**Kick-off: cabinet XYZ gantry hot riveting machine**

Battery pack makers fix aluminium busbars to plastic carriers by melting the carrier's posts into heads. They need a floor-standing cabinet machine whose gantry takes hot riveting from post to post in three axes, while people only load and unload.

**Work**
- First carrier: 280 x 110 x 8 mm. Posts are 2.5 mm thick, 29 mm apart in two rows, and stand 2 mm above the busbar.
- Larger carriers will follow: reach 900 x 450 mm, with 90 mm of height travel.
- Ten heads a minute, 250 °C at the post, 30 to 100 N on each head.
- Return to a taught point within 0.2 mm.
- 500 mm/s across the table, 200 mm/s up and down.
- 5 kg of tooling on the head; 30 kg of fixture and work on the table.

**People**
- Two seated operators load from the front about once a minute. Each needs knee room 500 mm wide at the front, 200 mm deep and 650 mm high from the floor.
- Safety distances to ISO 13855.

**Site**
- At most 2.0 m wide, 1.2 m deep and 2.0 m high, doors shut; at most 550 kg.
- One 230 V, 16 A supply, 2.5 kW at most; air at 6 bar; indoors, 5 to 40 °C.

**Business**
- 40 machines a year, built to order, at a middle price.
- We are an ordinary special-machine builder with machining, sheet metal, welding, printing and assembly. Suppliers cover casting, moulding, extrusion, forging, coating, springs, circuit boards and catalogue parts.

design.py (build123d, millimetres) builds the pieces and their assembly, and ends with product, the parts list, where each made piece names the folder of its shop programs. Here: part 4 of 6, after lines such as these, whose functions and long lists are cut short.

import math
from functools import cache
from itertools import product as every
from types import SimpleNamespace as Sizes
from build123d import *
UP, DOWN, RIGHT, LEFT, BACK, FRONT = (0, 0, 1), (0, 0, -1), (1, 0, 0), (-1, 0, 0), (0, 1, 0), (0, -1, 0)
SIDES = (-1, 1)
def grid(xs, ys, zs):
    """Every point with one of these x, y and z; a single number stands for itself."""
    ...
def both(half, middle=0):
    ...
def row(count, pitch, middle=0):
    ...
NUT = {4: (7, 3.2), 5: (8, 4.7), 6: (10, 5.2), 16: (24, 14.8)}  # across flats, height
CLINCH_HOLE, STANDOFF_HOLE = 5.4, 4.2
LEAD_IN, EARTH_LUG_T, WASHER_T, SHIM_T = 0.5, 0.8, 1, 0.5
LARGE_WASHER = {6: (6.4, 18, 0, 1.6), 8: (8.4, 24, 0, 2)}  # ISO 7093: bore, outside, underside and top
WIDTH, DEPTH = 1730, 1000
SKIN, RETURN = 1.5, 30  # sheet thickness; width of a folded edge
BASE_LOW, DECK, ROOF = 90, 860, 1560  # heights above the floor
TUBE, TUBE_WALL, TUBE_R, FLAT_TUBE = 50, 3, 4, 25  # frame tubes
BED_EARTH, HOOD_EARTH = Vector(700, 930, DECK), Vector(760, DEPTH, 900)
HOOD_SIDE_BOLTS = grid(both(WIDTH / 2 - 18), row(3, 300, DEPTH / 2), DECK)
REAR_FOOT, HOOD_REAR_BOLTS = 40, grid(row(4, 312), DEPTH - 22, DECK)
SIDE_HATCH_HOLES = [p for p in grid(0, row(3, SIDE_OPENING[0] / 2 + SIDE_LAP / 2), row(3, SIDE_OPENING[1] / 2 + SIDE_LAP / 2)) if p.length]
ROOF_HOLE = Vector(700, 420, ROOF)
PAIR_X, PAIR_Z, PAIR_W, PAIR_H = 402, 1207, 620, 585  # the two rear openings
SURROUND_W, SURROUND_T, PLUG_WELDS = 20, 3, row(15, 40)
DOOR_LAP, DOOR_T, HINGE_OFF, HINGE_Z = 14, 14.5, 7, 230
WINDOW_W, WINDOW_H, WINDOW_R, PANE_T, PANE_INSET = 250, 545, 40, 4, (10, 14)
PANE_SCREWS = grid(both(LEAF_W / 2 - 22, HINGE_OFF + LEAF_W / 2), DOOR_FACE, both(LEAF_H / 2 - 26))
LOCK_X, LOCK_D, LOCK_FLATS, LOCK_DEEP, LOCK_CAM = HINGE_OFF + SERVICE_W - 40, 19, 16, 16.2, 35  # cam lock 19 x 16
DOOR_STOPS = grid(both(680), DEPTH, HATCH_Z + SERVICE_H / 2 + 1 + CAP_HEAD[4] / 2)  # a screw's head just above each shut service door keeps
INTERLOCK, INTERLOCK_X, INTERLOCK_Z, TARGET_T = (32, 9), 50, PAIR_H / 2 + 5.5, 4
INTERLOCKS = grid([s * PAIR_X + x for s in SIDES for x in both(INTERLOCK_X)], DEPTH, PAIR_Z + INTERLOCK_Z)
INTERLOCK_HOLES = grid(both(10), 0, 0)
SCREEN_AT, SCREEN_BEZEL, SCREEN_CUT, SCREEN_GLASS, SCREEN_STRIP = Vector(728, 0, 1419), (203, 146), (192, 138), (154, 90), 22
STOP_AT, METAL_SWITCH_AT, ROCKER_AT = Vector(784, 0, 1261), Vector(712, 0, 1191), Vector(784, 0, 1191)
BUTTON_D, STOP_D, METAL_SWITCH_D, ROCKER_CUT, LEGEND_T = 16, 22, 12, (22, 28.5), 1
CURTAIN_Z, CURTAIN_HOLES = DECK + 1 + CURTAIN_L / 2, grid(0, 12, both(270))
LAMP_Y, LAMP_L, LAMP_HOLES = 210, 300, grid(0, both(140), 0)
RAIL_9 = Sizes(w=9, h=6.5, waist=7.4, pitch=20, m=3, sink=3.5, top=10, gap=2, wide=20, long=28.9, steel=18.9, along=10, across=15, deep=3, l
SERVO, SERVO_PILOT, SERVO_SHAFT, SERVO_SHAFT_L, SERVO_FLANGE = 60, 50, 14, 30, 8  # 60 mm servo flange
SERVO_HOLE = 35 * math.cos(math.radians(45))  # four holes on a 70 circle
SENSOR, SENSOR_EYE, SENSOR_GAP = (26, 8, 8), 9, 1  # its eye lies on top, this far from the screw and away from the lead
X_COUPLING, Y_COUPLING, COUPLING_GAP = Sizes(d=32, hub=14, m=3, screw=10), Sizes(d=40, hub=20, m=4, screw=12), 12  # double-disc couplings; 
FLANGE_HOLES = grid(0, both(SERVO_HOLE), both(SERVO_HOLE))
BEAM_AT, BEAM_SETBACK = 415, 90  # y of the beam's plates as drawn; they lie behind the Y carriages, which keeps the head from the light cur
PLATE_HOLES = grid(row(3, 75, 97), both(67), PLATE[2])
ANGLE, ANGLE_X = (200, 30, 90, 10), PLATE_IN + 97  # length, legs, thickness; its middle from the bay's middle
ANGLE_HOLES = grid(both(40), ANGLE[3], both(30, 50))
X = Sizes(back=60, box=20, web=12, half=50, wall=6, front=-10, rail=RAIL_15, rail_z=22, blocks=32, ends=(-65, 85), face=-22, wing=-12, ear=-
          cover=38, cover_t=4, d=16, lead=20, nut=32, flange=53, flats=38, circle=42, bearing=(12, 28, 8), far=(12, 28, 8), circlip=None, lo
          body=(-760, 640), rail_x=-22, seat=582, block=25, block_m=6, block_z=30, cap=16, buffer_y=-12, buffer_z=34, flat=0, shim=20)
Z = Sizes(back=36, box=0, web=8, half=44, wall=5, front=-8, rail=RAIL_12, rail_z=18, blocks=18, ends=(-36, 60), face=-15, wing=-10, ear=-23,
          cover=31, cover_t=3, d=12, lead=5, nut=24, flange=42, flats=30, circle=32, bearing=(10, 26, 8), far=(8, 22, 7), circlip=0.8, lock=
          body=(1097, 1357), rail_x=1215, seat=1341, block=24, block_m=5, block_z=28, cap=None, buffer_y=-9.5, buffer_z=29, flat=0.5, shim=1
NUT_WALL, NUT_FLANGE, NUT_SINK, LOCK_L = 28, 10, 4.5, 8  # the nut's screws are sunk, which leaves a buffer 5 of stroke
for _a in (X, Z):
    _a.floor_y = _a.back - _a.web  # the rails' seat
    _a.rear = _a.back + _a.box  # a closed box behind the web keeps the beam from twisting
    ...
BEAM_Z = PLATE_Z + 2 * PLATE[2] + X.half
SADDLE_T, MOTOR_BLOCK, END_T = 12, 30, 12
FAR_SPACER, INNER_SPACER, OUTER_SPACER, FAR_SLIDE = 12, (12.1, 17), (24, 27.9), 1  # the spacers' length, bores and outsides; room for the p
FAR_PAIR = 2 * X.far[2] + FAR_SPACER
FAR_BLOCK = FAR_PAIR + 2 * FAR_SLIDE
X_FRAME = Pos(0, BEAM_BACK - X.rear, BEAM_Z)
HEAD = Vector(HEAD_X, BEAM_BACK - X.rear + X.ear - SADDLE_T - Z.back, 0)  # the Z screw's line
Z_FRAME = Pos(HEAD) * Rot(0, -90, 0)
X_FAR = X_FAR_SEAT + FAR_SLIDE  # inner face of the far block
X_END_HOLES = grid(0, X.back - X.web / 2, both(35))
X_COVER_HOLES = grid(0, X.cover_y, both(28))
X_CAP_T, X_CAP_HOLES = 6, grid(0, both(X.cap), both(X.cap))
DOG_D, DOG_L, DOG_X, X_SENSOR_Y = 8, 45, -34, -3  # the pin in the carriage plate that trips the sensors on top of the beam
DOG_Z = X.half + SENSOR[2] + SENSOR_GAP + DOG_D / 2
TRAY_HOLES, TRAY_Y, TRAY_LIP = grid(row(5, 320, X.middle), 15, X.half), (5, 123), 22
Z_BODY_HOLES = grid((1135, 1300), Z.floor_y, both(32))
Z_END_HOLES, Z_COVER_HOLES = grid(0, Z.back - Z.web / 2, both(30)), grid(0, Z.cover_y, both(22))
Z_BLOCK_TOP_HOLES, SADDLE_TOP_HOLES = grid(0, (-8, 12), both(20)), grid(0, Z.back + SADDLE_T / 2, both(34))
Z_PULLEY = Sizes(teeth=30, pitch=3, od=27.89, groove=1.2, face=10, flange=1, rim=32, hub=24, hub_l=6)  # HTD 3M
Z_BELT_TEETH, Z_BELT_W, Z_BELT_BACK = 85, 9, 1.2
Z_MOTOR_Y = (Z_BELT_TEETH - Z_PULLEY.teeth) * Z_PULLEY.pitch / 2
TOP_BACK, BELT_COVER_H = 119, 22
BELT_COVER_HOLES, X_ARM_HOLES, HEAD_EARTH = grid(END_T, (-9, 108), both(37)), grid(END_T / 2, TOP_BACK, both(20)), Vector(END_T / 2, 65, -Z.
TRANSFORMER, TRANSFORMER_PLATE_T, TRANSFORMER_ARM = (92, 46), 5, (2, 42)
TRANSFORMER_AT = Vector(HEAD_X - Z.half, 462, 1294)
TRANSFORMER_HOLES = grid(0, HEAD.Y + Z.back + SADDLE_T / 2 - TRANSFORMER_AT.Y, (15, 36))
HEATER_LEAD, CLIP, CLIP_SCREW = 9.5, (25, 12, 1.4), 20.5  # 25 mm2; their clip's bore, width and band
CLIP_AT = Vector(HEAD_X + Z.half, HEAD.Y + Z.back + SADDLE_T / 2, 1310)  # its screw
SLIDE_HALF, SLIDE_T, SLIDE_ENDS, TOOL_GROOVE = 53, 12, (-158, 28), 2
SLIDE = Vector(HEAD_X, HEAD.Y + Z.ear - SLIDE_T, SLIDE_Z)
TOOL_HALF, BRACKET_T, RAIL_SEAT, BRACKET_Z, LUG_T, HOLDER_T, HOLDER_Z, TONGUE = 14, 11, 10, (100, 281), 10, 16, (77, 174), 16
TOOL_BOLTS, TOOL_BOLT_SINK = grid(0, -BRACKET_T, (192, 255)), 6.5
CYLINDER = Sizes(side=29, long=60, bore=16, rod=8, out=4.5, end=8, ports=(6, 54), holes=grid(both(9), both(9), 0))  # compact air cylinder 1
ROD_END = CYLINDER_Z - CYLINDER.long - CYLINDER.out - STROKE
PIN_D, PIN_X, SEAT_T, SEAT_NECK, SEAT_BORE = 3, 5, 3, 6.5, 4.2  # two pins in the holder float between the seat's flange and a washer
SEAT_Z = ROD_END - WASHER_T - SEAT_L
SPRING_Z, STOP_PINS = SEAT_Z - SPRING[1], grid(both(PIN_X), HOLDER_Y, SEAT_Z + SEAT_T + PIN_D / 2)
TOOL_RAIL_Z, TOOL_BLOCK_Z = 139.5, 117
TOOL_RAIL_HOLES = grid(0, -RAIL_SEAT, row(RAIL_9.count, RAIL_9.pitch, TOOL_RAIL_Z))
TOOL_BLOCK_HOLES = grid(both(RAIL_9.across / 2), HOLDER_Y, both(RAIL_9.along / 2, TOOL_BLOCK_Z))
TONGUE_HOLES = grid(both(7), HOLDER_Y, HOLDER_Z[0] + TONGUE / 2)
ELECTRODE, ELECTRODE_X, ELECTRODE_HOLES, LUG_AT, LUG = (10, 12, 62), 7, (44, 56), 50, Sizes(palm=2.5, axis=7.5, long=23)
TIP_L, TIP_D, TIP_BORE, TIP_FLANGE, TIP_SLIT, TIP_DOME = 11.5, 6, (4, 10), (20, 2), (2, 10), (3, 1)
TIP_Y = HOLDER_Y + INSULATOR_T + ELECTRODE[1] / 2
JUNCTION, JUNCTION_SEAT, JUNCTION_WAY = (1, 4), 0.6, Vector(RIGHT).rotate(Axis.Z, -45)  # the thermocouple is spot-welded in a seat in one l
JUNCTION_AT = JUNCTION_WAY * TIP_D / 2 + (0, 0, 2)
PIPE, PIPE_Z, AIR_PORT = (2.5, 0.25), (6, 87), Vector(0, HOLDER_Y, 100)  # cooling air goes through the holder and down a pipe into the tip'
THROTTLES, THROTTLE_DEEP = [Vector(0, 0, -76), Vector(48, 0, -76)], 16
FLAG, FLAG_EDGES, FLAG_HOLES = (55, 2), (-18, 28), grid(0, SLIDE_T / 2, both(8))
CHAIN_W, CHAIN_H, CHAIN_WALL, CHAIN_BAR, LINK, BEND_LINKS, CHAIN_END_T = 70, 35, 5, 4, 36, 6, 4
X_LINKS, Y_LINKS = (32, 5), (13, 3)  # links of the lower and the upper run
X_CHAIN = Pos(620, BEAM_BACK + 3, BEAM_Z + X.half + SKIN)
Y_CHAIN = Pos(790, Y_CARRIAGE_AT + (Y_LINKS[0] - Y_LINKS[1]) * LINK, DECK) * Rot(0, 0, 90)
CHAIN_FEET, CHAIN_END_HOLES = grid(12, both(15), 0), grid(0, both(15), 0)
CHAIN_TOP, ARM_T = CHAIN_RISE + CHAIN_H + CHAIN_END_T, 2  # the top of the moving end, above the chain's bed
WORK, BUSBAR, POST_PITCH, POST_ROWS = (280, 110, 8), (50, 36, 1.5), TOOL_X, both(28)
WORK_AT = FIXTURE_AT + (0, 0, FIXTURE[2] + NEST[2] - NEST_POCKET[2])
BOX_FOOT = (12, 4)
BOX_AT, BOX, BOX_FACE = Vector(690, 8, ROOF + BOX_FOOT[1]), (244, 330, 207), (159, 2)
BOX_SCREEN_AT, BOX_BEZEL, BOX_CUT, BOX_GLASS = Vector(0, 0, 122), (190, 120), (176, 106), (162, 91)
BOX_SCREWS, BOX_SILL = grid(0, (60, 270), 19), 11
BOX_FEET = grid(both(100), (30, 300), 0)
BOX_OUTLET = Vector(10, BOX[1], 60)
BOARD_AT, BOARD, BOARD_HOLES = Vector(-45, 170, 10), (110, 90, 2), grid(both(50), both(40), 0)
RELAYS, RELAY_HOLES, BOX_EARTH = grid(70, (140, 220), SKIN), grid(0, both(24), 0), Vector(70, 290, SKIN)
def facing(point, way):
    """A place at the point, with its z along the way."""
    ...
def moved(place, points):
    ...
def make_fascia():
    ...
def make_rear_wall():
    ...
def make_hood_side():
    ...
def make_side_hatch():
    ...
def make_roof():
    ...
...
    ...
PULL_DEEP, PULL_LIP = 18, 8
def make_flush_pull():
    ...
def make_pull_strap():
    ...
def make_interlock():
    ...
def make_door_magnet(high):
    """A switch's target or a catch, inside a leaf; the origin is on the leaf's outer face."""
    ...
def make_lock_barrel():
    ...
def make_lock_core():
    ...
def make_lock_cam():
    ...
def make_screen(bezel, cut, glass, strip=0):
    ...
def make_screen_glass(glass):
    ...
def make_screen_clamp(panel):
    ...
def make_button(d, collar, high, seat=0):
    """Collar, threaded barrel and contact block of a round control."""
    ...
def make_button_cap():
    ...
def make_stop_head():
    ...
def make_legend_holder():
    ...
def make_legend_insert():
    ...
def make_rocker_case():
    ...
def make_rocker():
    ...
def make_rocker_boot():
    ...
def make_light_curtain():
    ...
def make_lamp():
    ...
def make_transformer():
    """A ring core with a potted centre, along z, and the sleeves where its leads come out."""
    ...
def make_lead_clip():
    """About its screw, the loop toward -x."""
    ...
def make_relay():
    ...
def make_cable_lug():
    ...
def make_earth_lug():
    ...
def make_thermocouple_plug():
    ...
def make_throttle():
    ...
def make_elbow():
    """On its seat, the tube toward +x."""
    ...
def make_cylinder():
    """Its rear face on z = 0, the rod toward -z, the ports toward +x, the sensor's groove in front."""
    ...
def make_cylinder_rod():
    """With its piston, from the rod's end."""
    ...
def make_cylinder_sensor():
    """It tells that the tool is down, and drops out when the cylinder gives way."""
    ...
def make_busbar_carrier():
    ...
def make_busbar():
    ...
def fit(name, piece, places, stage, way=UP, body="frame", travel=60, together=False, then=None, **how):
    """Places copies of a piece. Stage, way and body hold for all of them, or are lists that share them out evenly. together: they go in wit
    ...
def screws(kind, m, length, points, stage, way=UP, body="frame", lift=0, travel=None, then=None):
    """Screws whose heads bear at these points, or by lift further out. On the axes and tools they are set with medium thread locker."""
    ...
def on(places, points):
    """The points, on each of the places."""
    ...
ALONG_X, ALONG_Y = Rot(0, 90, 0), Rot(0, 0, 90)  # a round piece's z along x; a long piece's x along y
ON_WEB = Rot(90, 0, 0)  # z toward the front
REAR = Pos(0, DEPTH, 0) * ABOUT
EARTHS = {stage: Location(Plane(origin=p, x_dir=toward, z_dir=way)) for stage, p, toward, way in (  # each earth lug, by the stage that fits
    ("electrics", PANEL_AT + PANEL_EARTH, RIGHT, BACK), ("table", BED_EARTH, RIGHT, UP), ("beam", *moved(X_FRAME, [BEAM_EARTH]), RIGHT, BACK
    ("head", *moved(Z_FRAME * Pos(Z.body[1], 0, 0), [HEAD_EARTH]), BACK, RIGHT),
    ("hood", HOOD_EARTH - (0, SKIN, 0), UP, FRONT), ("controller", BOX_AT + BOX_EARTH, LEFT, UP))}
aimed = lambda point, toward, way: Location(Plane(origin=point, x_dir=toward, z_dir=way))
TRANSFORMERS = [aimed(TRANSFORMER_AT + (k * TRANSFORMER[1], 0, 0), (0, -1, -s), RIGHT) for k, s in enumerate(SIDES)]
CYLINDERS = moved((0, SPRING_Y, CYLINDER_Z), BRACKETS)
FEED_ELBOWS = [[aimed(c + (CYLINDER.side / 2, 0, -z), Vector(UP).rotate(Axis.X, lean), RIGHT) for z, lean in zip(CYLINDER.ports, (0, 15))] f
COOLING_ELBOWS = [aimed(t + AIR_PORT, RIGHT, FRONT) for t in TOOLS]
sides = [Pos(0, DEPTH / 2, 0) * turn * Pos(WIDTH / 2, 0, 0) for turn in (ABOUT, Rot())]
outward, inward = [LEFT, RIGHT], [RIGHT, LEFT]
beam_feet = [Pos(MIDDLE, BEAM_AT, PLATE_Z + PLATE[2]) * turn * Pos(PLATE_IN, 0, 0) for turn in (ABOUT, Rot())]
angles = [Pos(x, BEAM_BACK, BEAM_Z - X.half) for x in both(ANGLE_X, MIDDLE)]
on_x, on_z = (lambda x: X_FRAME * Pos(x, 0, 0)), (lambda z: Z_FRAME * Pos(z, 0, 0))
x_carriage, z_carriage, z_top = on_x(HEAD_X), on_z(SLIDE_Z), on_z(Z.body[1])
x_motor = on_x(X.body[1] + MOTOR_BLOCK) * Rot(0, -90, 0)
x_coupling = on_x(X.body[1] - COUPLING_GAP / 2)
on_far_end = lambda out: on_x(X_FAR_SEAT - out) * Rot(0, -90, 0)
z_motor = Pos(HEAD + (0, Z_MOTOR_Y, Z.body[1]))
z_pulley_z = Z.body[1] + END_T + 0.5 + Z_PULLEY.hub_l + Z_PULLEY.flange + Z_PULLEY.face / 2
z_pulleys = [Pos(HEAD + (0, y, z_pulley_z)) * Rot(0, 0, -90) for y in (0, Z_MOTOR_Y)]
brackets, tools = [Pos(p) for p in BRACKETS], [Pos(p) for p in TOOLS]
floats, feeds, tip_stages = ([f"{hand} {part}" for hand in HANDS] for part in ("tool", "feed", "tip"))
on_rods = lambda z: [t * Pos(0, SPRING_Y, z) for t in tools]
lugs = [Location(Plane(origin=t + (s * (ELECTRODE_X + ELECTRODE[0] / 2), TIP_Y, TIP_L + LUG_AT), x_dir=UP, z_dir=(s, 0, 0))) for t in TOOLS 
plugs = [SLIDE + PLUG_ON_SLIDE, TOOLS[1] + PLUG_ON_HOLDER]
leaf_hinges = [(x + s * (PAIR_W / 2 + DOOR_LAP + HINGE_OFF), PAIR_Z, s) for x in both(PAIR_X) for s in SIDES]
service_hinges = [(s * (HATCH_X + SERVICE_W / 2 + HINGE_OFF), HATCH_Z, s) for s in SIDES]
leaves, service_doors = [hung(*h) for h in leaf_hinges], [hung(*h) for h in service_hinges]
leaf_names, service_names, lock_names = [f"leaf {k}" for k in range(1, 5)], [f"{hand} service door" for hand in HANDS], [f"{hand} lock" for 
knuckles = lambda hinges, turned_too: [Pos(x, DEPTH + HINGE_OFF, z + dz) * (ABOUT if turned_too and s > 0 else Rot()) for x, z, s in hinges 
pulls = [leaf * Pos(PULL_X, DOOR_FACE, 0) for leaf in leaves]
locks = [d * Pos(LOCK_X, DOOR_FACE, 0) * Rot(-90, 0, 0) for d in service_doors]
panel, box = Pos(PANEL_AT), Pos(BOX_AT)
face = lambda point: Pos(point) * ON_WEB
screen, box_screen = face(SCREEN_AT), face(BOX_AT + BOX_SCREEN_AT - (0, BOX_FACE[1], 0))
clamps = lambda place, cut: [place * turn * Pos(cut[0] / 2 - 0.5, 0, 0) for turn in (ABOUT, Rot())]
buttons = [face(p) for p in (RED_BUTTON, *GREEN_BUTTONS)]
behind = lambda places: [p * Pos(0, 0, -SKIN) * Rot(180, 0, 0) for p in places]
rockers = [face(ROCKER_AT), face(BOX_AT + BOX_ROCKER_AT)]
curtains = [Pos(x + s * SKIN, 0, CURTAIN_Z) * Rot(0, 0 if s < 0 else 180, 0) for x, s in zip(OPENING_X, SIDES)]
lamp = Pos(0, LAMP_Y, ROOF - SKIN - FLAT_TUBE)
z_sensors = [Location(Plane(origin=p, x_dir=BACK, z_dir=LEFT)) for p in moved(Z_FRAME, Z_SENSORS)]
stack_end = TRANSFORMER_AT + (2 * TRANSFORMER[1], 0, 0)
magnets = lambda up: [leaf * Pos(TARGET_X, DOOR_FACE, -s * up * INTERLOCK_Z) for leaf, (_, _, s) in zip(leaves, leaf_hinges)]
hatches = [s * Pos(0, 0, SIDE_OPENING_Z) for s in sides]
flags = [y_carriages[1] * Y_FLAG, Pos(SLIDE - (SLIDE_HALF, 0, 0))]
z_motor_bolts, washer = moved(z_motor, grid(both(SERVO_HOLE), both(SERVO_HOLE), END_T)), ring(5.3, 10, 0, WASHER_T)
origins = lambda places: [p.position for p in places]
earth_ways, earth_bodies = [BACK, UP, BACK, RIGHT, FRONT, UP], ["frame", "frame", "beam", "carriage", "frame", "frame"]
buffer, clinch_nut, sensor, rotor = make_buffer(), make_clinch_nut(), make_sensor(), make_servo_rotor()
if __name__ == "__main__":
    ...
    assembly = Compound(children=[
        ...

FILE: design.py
        *fit("X screw", make_ball_screw(X), on_x(X.seat) * ALONG_X, "x module", RIGHT, "x screw", 1300),  # X screw
        *fit("X nut", make_ball_nut(X), x_carriage * Pos(X.ends[1], 0, 0), "x module", RIGHT, "carriage", together=True),  # X nut
        *screws("Cap", 4, 16, moved(x_carriage, X.nut_holes), "x module", RIGHT, "carriage", X.ends[1] + NUT_FLANGE - NUT_SINK),  # Cap screw M4x16
        *fit("X bearing block", make_x_bearing_block(), on_x(X.block_end), "x module", RIGHT, "beam", 90),  # X bearing block
        *fit("X far block", make_x_far_block(), on_x(X_FAR), "x module", LEFT, "beam", 160),  # X far block
        *screws("Cap", 6, 20, moved(on_x(X.block_end), X.block_holes) + moved(X_FRAME, grid(X_FAR - FAR_BLOCK / 2, X.floor_y, both(X.block_z))), "x module", BACK, "beam", X.web - X.block_sink),  # Cap screw M6x20
        *fit("Buffer", buffer, [facing(p, way) for x, way in ((X_FAR, RIGHT), (X.block_end - X.block, LEFT)) for p in moved(on_x(x), X.buffers)], "x module", inward, "beam", 20),  # Buffer
        *fit("X shim", ring(X.shim, X.bearing[1], 0, SHIM_T), on_x(X.seat - SHIM_T) * ALONG_X, "x module", RIGHT, "beam"),  # X shim
        *fit("X bearing outer", make_outer_ring(*X.bearing), on_x(X.seat) * ALONG_X, "x module", RIGHT, "beam"),  # X bearing outer
        *fit("X bearing inner", make_inner_ring(*X.bearing), on_x(X.seat) * ALONG_X, "x module", RIGHT, "x screw", together=True),  # X bearing inner
        *fit("X bearing outer", make_outer_ring(*X.bearing), on_x(X.seat + X.bearing[2]) * ALONG_X, "x module", RIGHT, "beam"),  # X bearing outer
        *fit("X bearing inner", make_inner_ring(*X.bearing), on_x(X.seat + X.bearing[2]) * ALONG_X, "x module", RIGHT, "x screw", together=True),  # X bearing inner
        *fit("X lock nut", make_lock_nut(X), on_x(X.block_end) * ALONG_X, "x module", RIGHT, "x screw"),  # X lock nut
        *fit("X bearing cap", make_x_bearing_cap(), on_x(X.block_end), "x module", RIGHT, "beam"),  # X bearing cap
        *screws("Cap", 4, 12, moved(on_x(X.block_end), X_CAP_HOLES), "x module", RIGHT, "beam", X_CAP_T),  # Cap screw M4x12
        *fit("X far outer", make_outer_ring(*X.far), on_far_end(0), "x module", LEFT, "beam", 160),  # X far outer
        *fit("X far inner", make_inner_ring(*X.far), on_far_end(0), "x module", LEFT, "x screw", together=True),  # X far inner
        *fit("X inner spacer", ring(*INNER_SPACER, 0, FAR_SPACER), on_far_end(X.far[2]), "x module", LEFT, "x screw", 160),  # X inner spacer
        *fit("X outer spacer", ring(*OUTER_SPACER, 0, FAR_SPACER), on_far_end(X.far[2]), "x module", LEFT, "beam", 160),  # X outer spacer
        *fit("X far outer", make_outer_ring(*X.far), on_far_end(X.far[2] + FAR_SPACER), "x module", LEFT, "beam", 160),  # X far outer
        *fit("X far inner", make_inner_ring(*X.far), on_far_end(X.far[2] + FAR_SPACER), "x module", LEFT, "x screw", together=True),  # X far inner
        *fit("X lock nut", make_lock_nut(X), on_far_end(FAR_PAIR), "x module", LEFT, "x screw", 160),  # X lock nut
        *fit("X motor block", make_x_motor_block(), on_x(X.body[1]), "x module", RIGHT, "beam"),  # X motor block
        *screws("Cap", 6, 45, moved(on_x(X.body[1]), X_END_HOLES), "x module", RIGHT, "beam", MOTOR_BLOCK),  # Cap screw M6x45
        *fit("X end cap", make_x_end_cap(), on_x(X.body[0]), "x module", LEFT, "beam"),  # X end cap
        *screws("Cap", 6, 25, moved(on_x(X.body[0]), X_END_HOLES), "x module", LEFT, "beam", END_T),  # Cap screw M6x25
        *fit("X motor", make_servo(110), x_motor, "x motor", UP, "beam"),  # X motor
        *fit("X rotor", rotor, x_motor, "x motor", UP, "x screw", together=True),  # X rotor
        *fit("X coupling", make_coupling(X_COUPLING, (X.stub, SERVO_SHAFT)), x_coupling, "x motor", LEFT, "x screw"),  # X coupling
        *screws("Cap", X_COUPLING.m, X_COUPLING.screw, moved(x_coupling, coupling_screws(X_COUPLING)), ["beam", "x motor"], FRONT, "x screw"),  # Cap screw M3x10
        *screws("Cap", 5, 16, moved(on_x(X.body[1] + MOTOR_BLOCK), FLANGE_HOLES), "beam", RIGHT, "beam", SERVO_FLANGE),  # Cap screw M5x16
        *fit("Beam angle", make_beam_angle(), angles, "beam", BACK, "beam"),  # Beam angle
        *screws("Cap", 6, 20, on(angles, ANGLE_HOLES), "beam", BACK, "beam"),  # Cap screw M6x20
        *screws("Cap", 6, 45, [p for p in on(beam_feet, PLATE_HOLES) if p.Y > BEAM_AT], "beam", UP, "beam", ANGLE[3]),  # Cap screw M6x45
        *fit("Beam cover", make_beam_cover(), on_x(X.middle) * Pos(0, X.cover_y, 0), "beam", FRONT, "beam"),  # Beam cover
        *screws("Button", 4, 12, on([on_x(x) for x in both((X.length + END_T) / 2, X.middle)], X_COVER_HOLES), "beam", FRONT, "beam", X.cover_t),  # Button screw M4x12
        *fit("Chain tray", make_chain_tray(), on_x(X.middle) * Pos(0, 0, X.half), "beam", UP, "beam"),  # Chain tray
        *screws("Button", 4, 6, moved(X_FRAME, TRAY_HOLES), "beam", UP, "beam", SKIN),  # Button screw M4x6
        *fit("X chain run", make_chain_run(X_LINKS), X_CHAIN, "beam", UP, "beam"),  # X chain run
        *fit("X chain loop", make_chain_loop(X_LINKS), X_CHAIN, "beam", UP, "carriage", together=True),  # X chain loop
        *screws("Button", 4, 12, moved(X_CHAIN, CHAIN_FEET), "beam", UP, "beam", CHAIN_BAR),  # Button screw M4x12
        *fit("Nut M4", make_nut(4, *NUT[4]), moved(X_CHAIN * Pos(0, 0, -SKIN - NUT[4][1]), CHAIN_FEET[1:]), "beam", DOWN, "beam", 15),  # Nut M4
        *fit("Carriage plate", make_carriage_plate(), HEAD + (0, 0, BEAM_Z), "carriage plate", FRONT, "carriage"),  # Carriage plate
        *fit("Sensor dog", make_dowel(DOG_D, DOG_L), facing(HEAD + (DOG_X, Z.back, BEAM_Z + DOG_Z), BACK), "carriage plate", BACK, "carriage"),  # Sensor dog
        *screws("Cap", 5, 16, moved(x_carriage, X.ear_holes), "carriage screws", FRONT, "carriage", SADDLE_T - 5.5),  # Cap screw M5x16

        *fit("Z body", make_z_body(), on_z(Z.middle), "z module", UP, "carriage"),  # Z body
        *fit("Z rail", make_rail(Z.rail), [Z_FRAME * Pos(Z.rail_x, Z.floor_y, z) * ON_WEB for z in both(Z.rail_z)], "z module", FRONT, "carriage"),  # Z rail
        *screws("Cap", 3, 10, moved(Z_FRAME, Z.rail_holes), "z module", FRONT, "carriage", Z.rail.h - Z.rail.sink),  # Cap screw M3x10
        *fit("Z bearing block", make_z_bearing_block(), z_top, "z module", FRONT, "carriage"),  # Z bearing block

        *screws("Cap", 5, 16, moved(z_top, Z.block_holes), "z module", BACK, "carriage", Z.web - Z.block_sink),  # Cap screw M5x16
        *screws("Countersunk", 5, 20, moved(Z_FRAME, Z_BODY_HOLES), "z body", FRONT, "carriage"),  # Countersunk screw M5x20
        *fit("Z carriage", make_z_carriage(), z_carriage, "z slide", FRONT, "slide"),  # Z carriage
        *fit("Z block", make_guide_block(Z.rail), [z_carriage * Pos(p) * ON_WEB for p in grid(both(Z.blocks), Z.floor_y, both(Z.rail_z))], "z slide", BACK, "slide"),  # Z block
        *screws("Cap", 3, 30, moved(z_carriage, Z.outer_holes), "z slide", FRONT, "slide", -Z.sink),  # Cap screw M3x30
        *screws("Cap", 3, 10, moved(z_carriage, Z.inner_holes), "z slide", FRONT, "slide"),  # Cap screw M3x10
        *fit("Z screw", make_ball_screw(Z), on_z(Z.seat) * ALONG_X, "z slide", UP, "z screw", 300),  # Z screw
        *fit("Z nut", make_ball_nut(Z), z_carriage * Pos(Z.ends[1], 0, 0), "z slide", UP, "slide", together=True),  # Z nut
        *screws("Cap", 4, 16, moved(z_carriage, Z.nut_holes), "z slide", UP, "slide", Z.ends[1] + NUT_FLANGE - NUT_SINK),  # Cap screw M4x16
        *fit("Z bottom plate", make_z_bottom_plate(), on_z(Z.body[0]), "z axis", DOWN, "carriage"),  # Z bottom plate
        *screws("Cap", 4, 20, moved(on_z(Z.body[0]), Z_END_HOLES), "z axis", DOWN, "carriage", END_T),  # Cap screw M4x20
        *fit("Buffer", buffer, [facing(p, UP) for p in moved(on_z(Z.body[0]), Z.buffers)], "z axis", UP, "carriage", 20),  # Buffer
        *fit("Buffer", buffer, [facing(p, DOWN) for p in moved(on_z(Z.block_end - Z.block), Z.buffers)], "z module", DOWN, "carriage", 20),  # Buffer
        *fit("Z shim", ring(Z.shim, Z.bearing[1], 0, SHIM_T), HEAD + (0, 0, Z.seat - SHIM_T), "z axis", UP, "carriage"),  # Z shim
        *fit("Z bearing outer", make_outer_ring(*Z.bearing), HEAD + (0, 0, Z.seat), "z axis", UP, "carriage"),  # Z bearing outer
        *fit("Z bearing inner", make_inner_ring(*Z.bearing), HEAD + (0, 0, Z.seat), "z axis", UP, "z screw", together=True),  # Z bearing inner
        *fit("Z bearing outer", make_outer_ring(*Z.bearing), HEAD + (0, 0, Z.seat + Z.bearing[2]), "z axis", UP, "carriage"),  # Z bearing outer
        *fit("Z bearing inner", make_inner_ring(*Z.bearing), HEAD + (0, 0, Z.seat + Z.bearing[2]), "z axis", UP, "z screw", together=True),  # Z bearing inner
        *fit("Z lock nut", make_lock_nut(Z), HEAD + (0, 0, Z.block_end), "z axis", UP, "z screw"),  # Z lock nut
        *fit("Z far outer", make_outer_ring(*Z.far), HEAD + (0, 0, Z.seat - Z.thread - Z.far[2]), "z axis", DOWN, "carriage"),  # Z far outer
        *fit("Z far inner", make_inner_ring(*Z.far), HEAD + (0, 0, Z.seat - Z.thread - Z.far[2]), "z axis", DOWN, "z screw", together=True),  # Z far inner
        *fit("Z circlip", make_circlip(Z.far[0], Z.circlip), HEAD + (0, 0, Z.seat - Z.thread - Z.far[2] - Z.circlip), "z axis", DOWN, "z screw"),  # Z circlip
        *fit("Z top plate", make_z_top_plate(), z_top, "z motor", UP, "carriage"),  # Z top plate
        *fit("Z motor", make_servo(112), z_motor, "z motor", DOWN, "carriage"),  # Z motor
        *fit("Z rotor", rotor, z_motor, "z motor", DOWN, "z rotor", together=True),  # Z rotor
        *screws("Cap", 5, 30, moved(z_motor, grid(both(SERVO_HOLE), both(SERVO_HOLE), -SERVO_FLANGE)), "z motor", DOWN, "carriage", travel=140),  # Cap screw M5x30
        *fit("Washer M5", washer, z_motor_bolts, "z motor", UP, "carriage"),  # Washer M5
        *fit("Nut M5", make_nut(5, *NUT[5]), moved((0, 0, WASHER_T), z_motor_bolts), "z motor", UP, "carriage"),  # Nut M5
        *fit("X chain arm", make_x_chain_arm(), X_ARM_AT, "z motor", BACK, "carriage"),  # X chain arm
        *screws("Button", 4, 8, moved(z_top, X_ARM_HOLES), "z motor", BACK, "carriage", ARM_T),  # Button screw M4x8
        *screws("Button", 4, 8, moved(X_CHAIN_END, CHAIN_END_HOLES), "top screws", UP, "carriage", ARM_T),  # Button screw M4x8
        *screws("Cap", 4, 16, moved(z_top, Z_BLOCK_TOP_HOLES), "top screws", UP, "carriage", END_T - 4.5),  # Cap screw M4x16
        *screws("Cap", 5, 16, moved(z_top, SADDLE_TOP_HOLES), "top screws", UP, "carriage", END_T - 5.5),  # Cap screw M5x16
        *fit("Motor pulley", make_pulley(Z_PULLEY, SERVO_SHAFT), z_pulleys[1], "z belt", UP, "z rotor"),  # Motor pulley
        *screws("Set", 4, 4, moved(z_pulleys[1], [set_screw_at(Z_PULLEY, SERVO_SHAFT, 4)]), "head", FRONT, "z rotor"),  # Set screw M4x4
        *fit("Screw pulley", make_pulley(Z_PULLEY, Z.stub, keyed=False), z_pulleys[0], "z belt", UP, "z screw"),  # Screw pulley
        *screws("Set", 4, 8, moved(z_pulleys[0], [set_screw_at(Z_PULLEY, Z.stub - 2 * Z.flat, 8)]), "head", FRONT, "z screw"),  # Set screw M4x8
        *fit("Z belt", make_belt(Z_PULLEY, Z_MOTOR_Y, Z_BELT_W, Z_BELT_BACK, Z_PULLEY.groove), Pos(HEAD + (0, Z_MOTOR_Y / 2, z_pulley_z)) * ALONG_X, "z belt", UP, "carriage", in_place="wound"),  # Z belt
        *fit("Belt cover", make_belt_cover(), z_top * Pos(END_T, 0, 0), "head", UP, "carriage"),  # Belt cover
        *screws("Button", 4, 30, moved(z_top, BELT_COVER_HOLES), "head", UP, "carriage", BELT_COVER_H),  # Button screw M4x30
        *fit("Z cover", make_z_cover(), on_z(Z.middle) * Pos(0, Z.cover_y, 0), "head", FRONT, "carriage"),  # Z cover
        *screws("Button", 3, 6, on([on_z(z) for z in both((Z.length + END_T) / 2, Z.middle)], Z_COVER_HOLES), "head", FRONT, "carriage", Z.cover_t),  # Button screw M3x6
        *fit("Axis sensor", sensor, z_sensors, "head", LEFT, "carriage"),  # Axis sensor
        *screws("Cap", 3, 8, origins(z_sensors), "head", LEFT, "carriage", SENSOR[2] - 3.5),  # Cap screw M3x8
        *fit("Slide plate", make_slide_plate(), SLIDE, "head", FRONT, "slide"),  # Slide plate
        *screws("Cap", 4, 16, moved(z_carriage, Z.ear_holes), "head", FRONT, "slide", SLIDE_T - 4.5),  # Cap screw M4x16
        *fit("Sensor flag", make_sensor_flag(), flags[1], "head", LEFT, "slide"),  # Sensor flag
        *screws("Cap", 3, 8, moved(flags[1], FLAG_HOLES), "head", LEFT, "slide", FLAG[1]),  # Cap screw M3x8
        *fit("Air throttle", make_throttle(), moved(SLIDE + (0, 0, 6), THROTTLES), "head", FRONT, "slide"),  # Air throttle
        *screws("Cap", 3, 25, moved(SLIDE, THROTTLES), "head", FRONT, "slide", THROTTLE_DEEP),  # Cap screw M3x25
        *fit("Transformer plate", make_transformer_plate(), TRANSFORMER_AT, "transformers", LEFT, "carriage"),  # Transformer plate
        *fit("Pulse transformer", make_transformer(), TRANSFORMERS[0], "transformers", RIGHT, "carriage"),  # Pulse transformer
        *fit("Pulse transformer", make_transformer(), TRANSFORMERS[1], "transformers", RIGHT, "carriage"),  # Pulse transformer
        *screws("Cap", 6, 110, [TRANSFORMER_AT], "transformers", LEFT, "carriage", TRANSFORMER_PLATE_T),  # Cap screw M6x110
        *fit("Large washer M6", ring(*LARGE_WASHER[6]), facing(stack_end, RIGHT), "transformers", RIGHT, "carriage"),  # Large washer M6
        *fit("Nut M6", make_nut(6, *NUT[6]), facing(stack_end + (LARGE_WASHER[6][3], 0, 0), RIGHT), "transformers", RIGHT, "carriage"),  # Nut M6
        *screws("Cap", 5, 16, moved(TRANSFORMER_AT, TRANSFORMER_HOLES), "brackets", LEFT, "carriage", TRANSFORMER_PLATE_T),  # Cap screw M5x16
        *fit("Lead clip", make_lead_clip(), aimed(CLIP_AT, UP, RIGHT), "brackets", RIGHT, "carriage"),  # Lead clip
        *screws("Cap", 5, 12, [CLIP_AT], "brackets", RIGHT, "carriage", 2 * CLIP[2]),  # Cap screw M5x12

        *fit("Tool bracket", make_tool_bracket(), brackets, "brackets", FRONT, "slide"),  # Tool bracket
        *screws("Cap", 5, 12, on(brackets, TOOL_BOLTS), "brackets", FRONT, "slide", -TOOL_BOLT_SINK),  # Cap screw M5x12
        *fit("Tool rail", make_rail(RAIL_9), [b * Pos(0, -RAIL_SEAT, TOOL_RAIL_Z) * ALONG_X * ON_WEB for b in brackets], "brackets", FRONT, "slide"),  # Tool rail
        *screws("Cap", 3, 10, on(brackets, TOOL_RAIL_HOLES), "brackets", FRONT, "slide", RAIL_9.h - RAIL_9.sink),  # Cap screw M3x10
        *fit("Tool block", make_guide_block(RAIL_9), [t * Pos(0, -RAIL_SEAT, TOOL_BLOCK_Z) * ALONG_X * ON_WEB for t in tools], "brackets", DOWN, floats, 80),  # Tool block
        *fit("Tool cylinder", make_cylinder(), CYLINDERS, floats, UP, "slide"),  # Tool cylinder
        *fit("Cylinder rod", make_cylinder_rod(), on_rods(ROD_END), floats, UP, feeds, together=True),  # Cylinder rod
        *fit("Cylinder sensor", make_cylinder_sensor(), CYLINDERS, floats, UP, "slide", together=True),  # Cylinder sensor
        *fit("Air elbow", make_elbow(), FEED_ELBOWS[0] + FEED_ELBOWS[1], floats, RIGHT, "slide"),  # Air elbow
        *fit("Large washer M4", ring(4.3, 12, 0, WASHER_T), on_rods(ROD_END - WASHER_T), floats, DOWN, feeds),  # Large washer M4
        *fit("Spring seat", make_spring_seat(), on_rods(SEAT_Z), floats, DOWN, feeds),  # Spring seat
        *screws("Cap", 4, 25, origins(on_rods(SEAT_Z)), floats, DOWN, feeds),  # Cap screw M4x25
        *screws("Cap", 4, 16, on(CYLINDERS, CYLINDER.holes), "tools", UP, "slide", LUG_T),  # Cap screw M4x16
        *fit("Tool spring", make_tool_spring(), on_rods(SPRING_Z), floats, DOWN, floats),  # Tool spring
        *fit("Tool holder", make_tool_holder(), tools, floats, DOWN, floats),  # Tool holder
        *fit("Stop pin", make_dowel(PIN_D, HOLDER_T), [facing(p, BACK) for p in on(tools, STOP_PINS)], floats, FRONT, floats),  # Stop pin
        *fit("Blow pipe", make_blow_pipe(), [t * Pos(0, TIP_Y, PIPE_Z[0]) for t in tools], floats, DOWN, floats),  # Blow pipe
        *fit("Air elbow", make_elbow(), COOLING_ELBOWS, floats, FRONT, floats),  # Air elbow
        *screws("Cap", 3, 12, on(tools, TOOL_BLOCK_HOLES), "tools", FRONT, floats, -6.5),  # Cap screw M3x12
        *fit("Insulator", make_insulator(), tools, floats, FRONT, floats),  # Insulator
        *screws("Cap", 4, 16, on(tools, TONGUE_HOLES), floats, FRONT, floats),  # Cap screw M4x16
        *fit("Electrode", make_electrode(), on(tools, grid(both(ELECTRODE_X), TIP_Y, TIP_L)), floats, DOWN, floats, 70),  # Electrode
        *screws("Cap", 3, 16, on(tools, ELECTRODE_SCREWS), floats, FRONT, floats),  # Cap screw M3x16
        *fit("Cable lug", make_cable_lug(), lugs, floats, outward * 2, floats),  # Cable lug
        *screws("Cap", 5, 10, origins(lugs), floats, outward * 2, floats, LUG.palm),  # Cap screw M5x10
        *fit("Tip", make_tip(), [t * Pos(0, TIP_Y, 0) for t in tools], tip_stages, DOWN, floats),  # Tip
        *fit("Thermocouple", make_disc(*JUNCTION), [t * Pos(0, TIP_Y, 0) * facing(JUNCTION_AT - JUNCTION_WAY * JUNCTION_SEAT, JUNCTION_WAY) for t in tools], tip_stages, tuple(JUNCTION_WAY), floats),  # Thermocouple
        *screws("Cap", 3, 8, on(tools, grid(both(ELECTRODE_X), TIP_Y, TIP_L - TIP_FLANGE[1])), "tools", DOWN, floats),  # Cap screw M3x8
        *fit("Thermocouple plug", make_thermocouple_plug(), plugs, "tools", FRONT, ["slide", floats[1]]),  # Thermocouple plug
        *screws("Button", 3, 12, plugs, "tools", FRONT, ["slide", floats[1]], 8),  # Button screw M3x12

        *fit("Fascia", make_fascia(), Pos(0, 0, DECK), "hood"),  # Fascia
        *fit("Hood side", make_hood_side(), [s * Pos(0, 0, DECK) for s in sides], "hood", outward),  # Hood side
        *fit("Clinch nut", clinch_nut, [h * facing(p - (SKIN, 0, 0), LEFT) for h in hatches for p in SIDE_HATCH_HOLES], "hood", inward, then=[(0, 0, 800)]),  # Clinch nut
        *fit("Rear wall", make_rear_wall(), REAR * Pos(0, 0, DECK), "hood", BACK),  # Rear wall
        *fit("Door surround", make_door_surround(), grid(both(PAIR_X), DEPTH - SKIN, PAIR_Z), "hood", FRONT),  # Door surround
        *fit("Hood post", make_hood_post(), Pos(0, DEPTH - SKIN - FLAT_TUBE / 2, ROOF - SKIN - HOOD_POST_L / 2) * ALONG_Y * ALONG_X, "hood"),  # Hood post
        *fit("Roof rail", make_roof_rail(), Pos(0, SKIN + ROOF_RAIL_L / 2, ROOF - SKIN - FLAT_TUBE / 2) * ALONG_Y, "hood"),  # Roof rail
        *fit("Roof", make_roof(), Pos(0, DEPTH / 2, ROOF), "hood"),  # Roof
        *fit("Hinge pin", make_hinge_pin(), knuckles(leaf_hinges, False), "hood", BACK),  # Hinge pin
        *fit("Clinch nut", clinch_nut, facing(HOOD_EARTH, BACK), "hood", BACK),  # Clinch nut
        *fit("Lamp", make_lamp(), lamp, "hood", DOWN),  # Lamp
        *screws("Cap", 3, 6, moved(lamp, LAMP_HOLES), "hood", DOWN, lift=3),  # Cap screw M3x6
        *fit("Touch screen", make_screen(SCREEN_BEZEL, SCREEN_CUT, SCREEN_GLASS, SCREEN_STRIP), screen, "hood", FRONT),  # Touch screen
        *fit("Touch glass", make_screen_glass(SCREEN_GLASS), screen, "hood", FRONT, together=True),  # Touch glass
        *fit("Screen clamp", make_screen_clamp(SKIN), clamps(screen, SCREEN_CUT), "hood", BACK),  # Screen clamp
        *screws("Cap", 3, 10, on(clamps(screen, SCREEN_CUT), grid(5, both(20), -12)), "hood", outward),  # Cap screw M3x10
        *fit("Legend holder", make_legend_holder(), buttons, "hood", FRONT),  # Legend holder
        *fit("Legend insert", make_legend_insert(), buttons, "hood", FRONT),  # Legend insert
        *fit("Push button", make_button(BUTTON_D, 22, 6, LEGEND_T), buttons, "hood", FRONT),  # Push button
        *fit("Red cap", make_button_cap(), buttons[0], "hood", FRONT, together=True),  # Red cap
        *fit("Green cap", make_button_cap(), buttons[1:], "hood", FRONT, together=True),  # Green cap
        *fit("Button nut", make_nut(BUTTON_D, 20, 4), behind(buttons), "hood", BACK),  # Button nut
        *fit("Stop button", make_button(STOP_D, 29.5, 11), face(STOP_AT), "hood", FRONT),  # Stop button
        *fit("Stop head", make_stop_head(), face(STOP_AT), "hood", FRONT, together=True),  # Stop head
        *fit("Stop nut", make_nut(STOP_D, 27, 5), behind([face(STOP_AT)]), "hood", BACK),  # Stop nut
        *fit("Reset switch", make_button(METAL_SWITCH_D, 17, 4), face(METAL_SWITCH_AT), "hood", FRONT),  # Reset switch
        *fit("Reset nut", make_nut(METAL_SWITCH_D, 15, 3), behind([face(METAL_SWITCH_AT)]), "hood", BACK),  # Reset nut
        *fit("Light curtain", make_light_curtain(), curtains, "hood", BACK),  # Light curtain
        *screws("Button", 4, 8, on(curtains, CURTAIN_HOLES), "hood", inward, lift=SKIN),  # Button screw M4x8
        *fit("Door switch", make_interlock(), INTERLOCKS, "hood", BACK),  # Door switch
        *screws("Button", 3, 10, on(INTERLOCKS, INTERLOCK_HOLES), "hood", FRONT, lift=SKIN + SURROUND_T),  # Button screw M3x10
        *fit("Large washer M6", ring(*LARGE_WASHER[6]), moved((0, 0, SKIN), HOOD_SIDE_BOLTS[:3]), "hood bolts", travel=100, then=[(-80, 0, 0)]),  # Large washer M6
        *fit("Large washer M6", ring(*LARGE_WASHER[6]), moved((0, 0, SKIN), HOOD_SIDE_BOLTS[3:]), "hood bolts", travel=100, then=[(80, 0, 0)]),  # Large washer M6
        *fit("Large washer M8", ring(*LARGE_WASHER[8]), moved((0, 0, SKIN), HOOD_REAR_BOLTS), "hood bolts", travel=120, then=[(0, 120, 0)]),  # Large washer M8
        *screws("Cap", 6, 12, HOOD_SIDE_BOLTS[:3], "hood bolts", lift=SKIN + LARGE_WASHER[6][3], travel=100, then=[(-80, 0, 0)]),  # Cap screw M6x12
        *screws("Cap", 6, 12, HOOD_SIDE_BOLTS[3:], "hood bolts", lift=SKIN + LARGE_WASHER[6][3], travel=100, then=[(80, 0, 0)]),  # Cap screw M6x12
        *screws("Cap", 8, 16, HOOD_REAR_BOLTS, "hood bolts", lift=SKIN + LARGE_WASHER[8][3], travel=120, then=[(0, 120, 0)]),  # Cap screw M8x16
        *fit("Side hatch", make_side_hatch(), hatches, "hood bolts", outward),  # Side hatch
        *screws("Button", 4, 6, on(hatches, SIDE_HATCH_HOLES), "hood bolts", outward, lift=SKIN),  # Button screw M4x6

        *fit("Door leaf", make_door_leaf(), leaves, leaf_names, UP, leaf_names),  # Door leaf
        *fit("Service door", make_service_door(), service_doors, service_names, UP, service_names),  # Service door
        *fit("Hinge socket", make_hinge_socket(), knuckles(leaf_hinges + service_hinges, True), leaf_names + service_names, BACK, leaf_names + service_names),  # Hinge socket
        *fit("Clinch nut", clinch_nut, [facing(p - (0, SKIN, 0), FRONT) for p in on(leaves, PANE_SCREWS)], leaf_names, FRONT, leaf_names),  # Clinch nut
        *fit("Door target", make_door_magnet(TARGET_T), magnets(1), leaf_names, FRONT, leaf_names),  # Door target
        *screws("Button", 3, 5, on(magnets(1), INTERLOCK_HOLES), leaf_names, BACK, leaf_names),  # Button screw M3x5
        *fit("Door catch", make_door_magnet(DOOR_T - SKIN), magnets(-1), leaf_names, FRONT, leaf_names),  # Door catch
        *screws("Button", 3, 8, on(magnets(-1), INTERLOCK_HOLES), leaf_names, BACK, leaf_names),  # Button screw M3x8
        *fit("Window", make_window(), leaves, leaf_names, BACK, leaf_names),  # Window
        *screws("Button", 4, 8, on(leaves, PANE_SCREWS), leaf_names, BACK, leaf_names, PANE_T),  # Button screw M4x8
        *fit("Flush pull", make_flush_pull(), pulls, leaf_names, BACK, leaf_names),  # Flush pull
        *fit("Pull strap", make_pull_strap(), pulls, leaf_names, FRONT, leaf_names),  # Pull strap
        *screws("Button", 4, 6, origins(pulls), leaf_names, FRONT, leaf_names, PULL_DEEP + 1.5),  # Button screw M4x6
        *fit("Lock barrel", make_lock_barrel(), locks, service_names, BACK, service_names),  # Lock barrel
        *fit("Lock core", make_lock_core(), locks, service_names, BACK, lock_names, together=True),  # Lock core
        *fit("Lock nut", make_nut(LOCK_D, 22, 4), behind(locks), service_names, FRONT, service_names),  # Lock nut
        *fit("Lock cam", make_lock_cam(), locks, "locks", FRONT, lock_names, 100, then=[(0, 0, 500)]),  # Lock cam
        *screws("Button", 4, 6, origins(locks), "locks", FRONT, lock_names, LOCK_DEEP + 2, 100, [(0, 0, 500)]),  # Button screw M4x6
        *screws("Cap", 4, 6, DOOR_STOPS, "locks", BACK),  # Cap screw M4x6

        *fit("Controller chassis", make_controller_chassis(), box, "controller"),  # Controller chassis
        *fit("Clinch nut", clinch_nut, [box * facing(p, way) for s, way in zip(SIDES, inward) for p in moved((s * (BOX[0] / 2 - 2 * SKIN), 0, 0), BOX_SCREWS)], "controller", inward),  # Clinch nut
        *fit("Clinch nut", clinch_nut, [box * facing(p - (0, 0, SKIN), DOWN) for p in (*on(RELAYS, RELAY_HOLES), BOX_EARTH)], "controller", DOWN),  # Clinch nut
        *fit("Standoff", ring(3, STANDOFF_HOLE, 0, BOARD_AT.Z), moved(BOX_AT + (BOARD_AT.X, BOARD_AT.Y, 0), BOARD_HOLES), "controller", DOWN),  # Standoff
        *fit("Rubber foot", make_disc(*BOX_FOOT), moved(BOX_AT - (0, 0, BOX_FOOT[1]), BOX_FEET), "controller", DOWN),  # Rubber foot
        *fit("Heater board", make_heater_board(), BOX_AT + BOARD_AT, "controller", travel=220),  # Heater board
        *screws("Cap", 3, 8, moved(BOX_AT + BOARD_AT, BOARD_HOLES), "controller", lift=BOARD[2]),  # Cap screw M3x8
        *fit("Heater relay", make_relay(), moved(box, RELAYS), "controller", travel=220),  # Heater relay
        *screws("Button", 4, 6, on(moved(box, RELAYS), RELAY_HOLES), "controller", lift=3),  # Button screw M4x6
        *fit("Earth lug", make_earth_lug(), list(EARTHS.values()), list(EARTHS), earth_ways, earth_bodies),  # Earth lug
        *screws("Button", 4, 6, origins(EARTHS.values()), list(EARTHS), earth_ways, earth_bodies, EARTH_LUG_T),  # Button screw M4x6
        *fit("Controller face", make_controller_face(), box, "controller", FRONT),  # Controller face
        *fit("Controller screen", make_screen(BOX_BEZEL, BOX_CUT, BOX_GLASS), box_screen, "controller", FRONT),  # Controller screen
        *fit("Controller glass", make_screen_glass(BOX_GLASS), box_screen, "controller", FRONT, together=True),  # Controller glass
        *fit("Controller clamp", make_screen_clamp(SKIN + BOX_FACE[1]), clamps(box_screen, BOX_CUT), "controller", BACK),  # Controller clamp
        *screws("Cap", 3, 10, on(clamps(box_screen, BOX_CUT), grid(5, both(20), -12)), "controller", outward),  # Cap screw M3x10
        *fit("Rocker case", make_rocker_case(), rockers, ["hood", "controller"], FRONT),  # Rocker case
        *fit("Rocker", make_rocker(), rockers, ["hood", "controller"], FRONT, together=True),  # Rocker
        *fit("Rocker boot", make_rocker_boot(), rockers[0], "hood", BACK),  # Rocker boot
        *fit("Grommet", make_grommet(40, 32, SKIN), ROOF_HOLE, "hood"),  # Grommet
        *fit("Controller gland", make_gland(40, 30, 15, 53, 46), box * facing(BOX_OUTLET, BACK), "controller", BACK),  # Controller gland
        *fit("Controller gland nut", make_nut(40, 50, 9.5), box * facing(BOX_OUTLET - (0, SKIN, 0), FRONT), "controller", FRONT, travel=20, then=[(0, 0, 220)]),  # Controller gland nut
        *fit("Controller cover", make_controller_cover(), box, "controller", travel=220),  # Controller cover
        *screws("Button", 4, 6, on([box * Pos(x, 0, 0) for x in both(BOX[0] / 2)], BOX_SCREWS), "controller", outward),  # Button screw M4x6

        *fit("Busbar carrier", make_busbar_carrier(), WORK_AT, "work"),  # Busbar carrier
        *fit("Busbar", make_busbar(), moved(WORK_AT, grid(row(4, 2 * POST_PITCH), POST_ROWS, WORK[2])), "work"),  # Busbar
    ])


# ---------------------------------------------------------------- cables and air tubes

BLACK, PALE, EARTH, PURPLE, SAFETY = "black rubber", "#b9bcb8 plastic", "#9cb52c plastic", "#4b2f86 plastic", "#e0c020 plastic"

def cable(d, *route, finish=BLACK, radius=None):
    """A cable round these corners; a body's name holds for the corners after it."""
    body, bodies, points = "frame", [], []
    for item in route:
        if isinstance(item, str):
            body = item
        else:
            bodies.append(body)
            points.append(Vector(item))
    legs = [b - a for a, b in zip(points, points[1:])]
    ways = [leg.normalized() for leg in legs]
    turns = [0, *[math.tan(math.radians(a.get_angle(b)) / 2) for a, b in zip(ways, ways[1:])], 0]
    through = [[bodies[0], points[0], ways[0]]]
    for k in range(1, len(legs)):
        room = [0.98 * legs[j].length / (turns[j] + turns[j + 1] + 1e-9) for j in (k - 1, k)]
        back = min(radius or 5 * d, *room) * turns[k]
        through += [[bodies[k], points[k] - ways[k - 1] * back, ways[k - 1]], [bodies[k], points[k] + ways[k] * back, ways[k]]][back < 0.3:]
    return {"d": d, "finish": finish, "through": [*through, [bodies[-1], points[-1], ways[-1]]]}


def abreast(points, offset):
    """The corners of a cable that keeps its place in a bundle along these points."""
    points, offset = [Vector(p) for p in points], Vector(offset)
    ways = [(b - a).normalized() for a, b in zip(points, points[1:])]
    corners = []
    for p, a, b in zip(points, [ways[0], *ways], [*ways, ways[-1]]):
        mitre = offset - a * offset.dot(a + b) / a.dot(a + b)
        offset = mitre - b * mitre.dot(b)
        corners.append(p + mitre)
    return corners


# The cables in the chains, from left to right in three layers; those of the lowest layer end on the beam.
LAYERS = (
    {"X motor": 7, "X encoder": 6, "X sensor 0": 3, "X sensor 1": 3, "X sensor 2": 3, "beam earth": 3},
    {"head earth": 3, "cooling 1": 4, "feed 1 0": 4, "feed 1 1": 4, "switch 1": 3, "cooling 0": 4, "feed 0 0": 4, "feed 0 1": 4, "switch 0": 3},
    {"Z sensor 0": 3, "Z sensor 1": 3, "Z sensor 2": 3, "Z motor": 7, "Z encoder": 6, "thermocouple 0": 3, "thermocouple 1": 3, "primary 1": 6, "primary 0": 6},
)
LANE_W, LAYER_H = 46, 7.5


def lane(name):
    """A cable's place across and up in the lying run of the Y chain."""
    k, layer = next((k, layer) for k, layer in enumerate(LAYERS) if name in layer)
    before = list(layer.values())[:list(layer).index(name)]
    gap = (LANE_W - sum(layer.values())) / (len(layer) - 1)
    return Vector(sum(before) + gap * len(before) + (layer[name] - LANE_W) / 2, 0, (k - 1) * LAYER_H)


def in_chain(place, links, before, after):
    """The middle line from before a chain's fixed end, round its bend, to after its moving end."""
    pins = [(x, 0, z) for x, z, _ in chain_pivots(links)]
    return moved(place, [(before, 0, CHAIN_H / 2), *pins[links[0]:links[0] + BEND_LINKS + 1], Vector(pins[-1]) + (after, 0, 0)])


def in_chains(name, before=90, after=None):
    """Through the Y chain and up beside the X motor; with after, on through the X chain and so far beyond its moving end."""
    y_run, x_run = in_chain(Y_CHAIN, Y_LINKS, before, 65), in_chain(X_CHAIN, X_LINKS, 70, after or 0)
    y, behind = y_run[-1].Y, x_run[0].Y
    rise = [(y_run[-1].X, y, 1060), (809, y, 1105), (809, y, 1245), (809, behind, 1245), (745, behind, 1245)]
    corners = abreast([*y_run, *rise, *x_run], lane(name))
    if not after:
        return [corners[0], "beam", *corners[1:len(y_run) + 2]]
    return [corners[0], "beam", *corners[1:1 - len(x_run)], "carriage", *corners[1 - len(x_run):]]
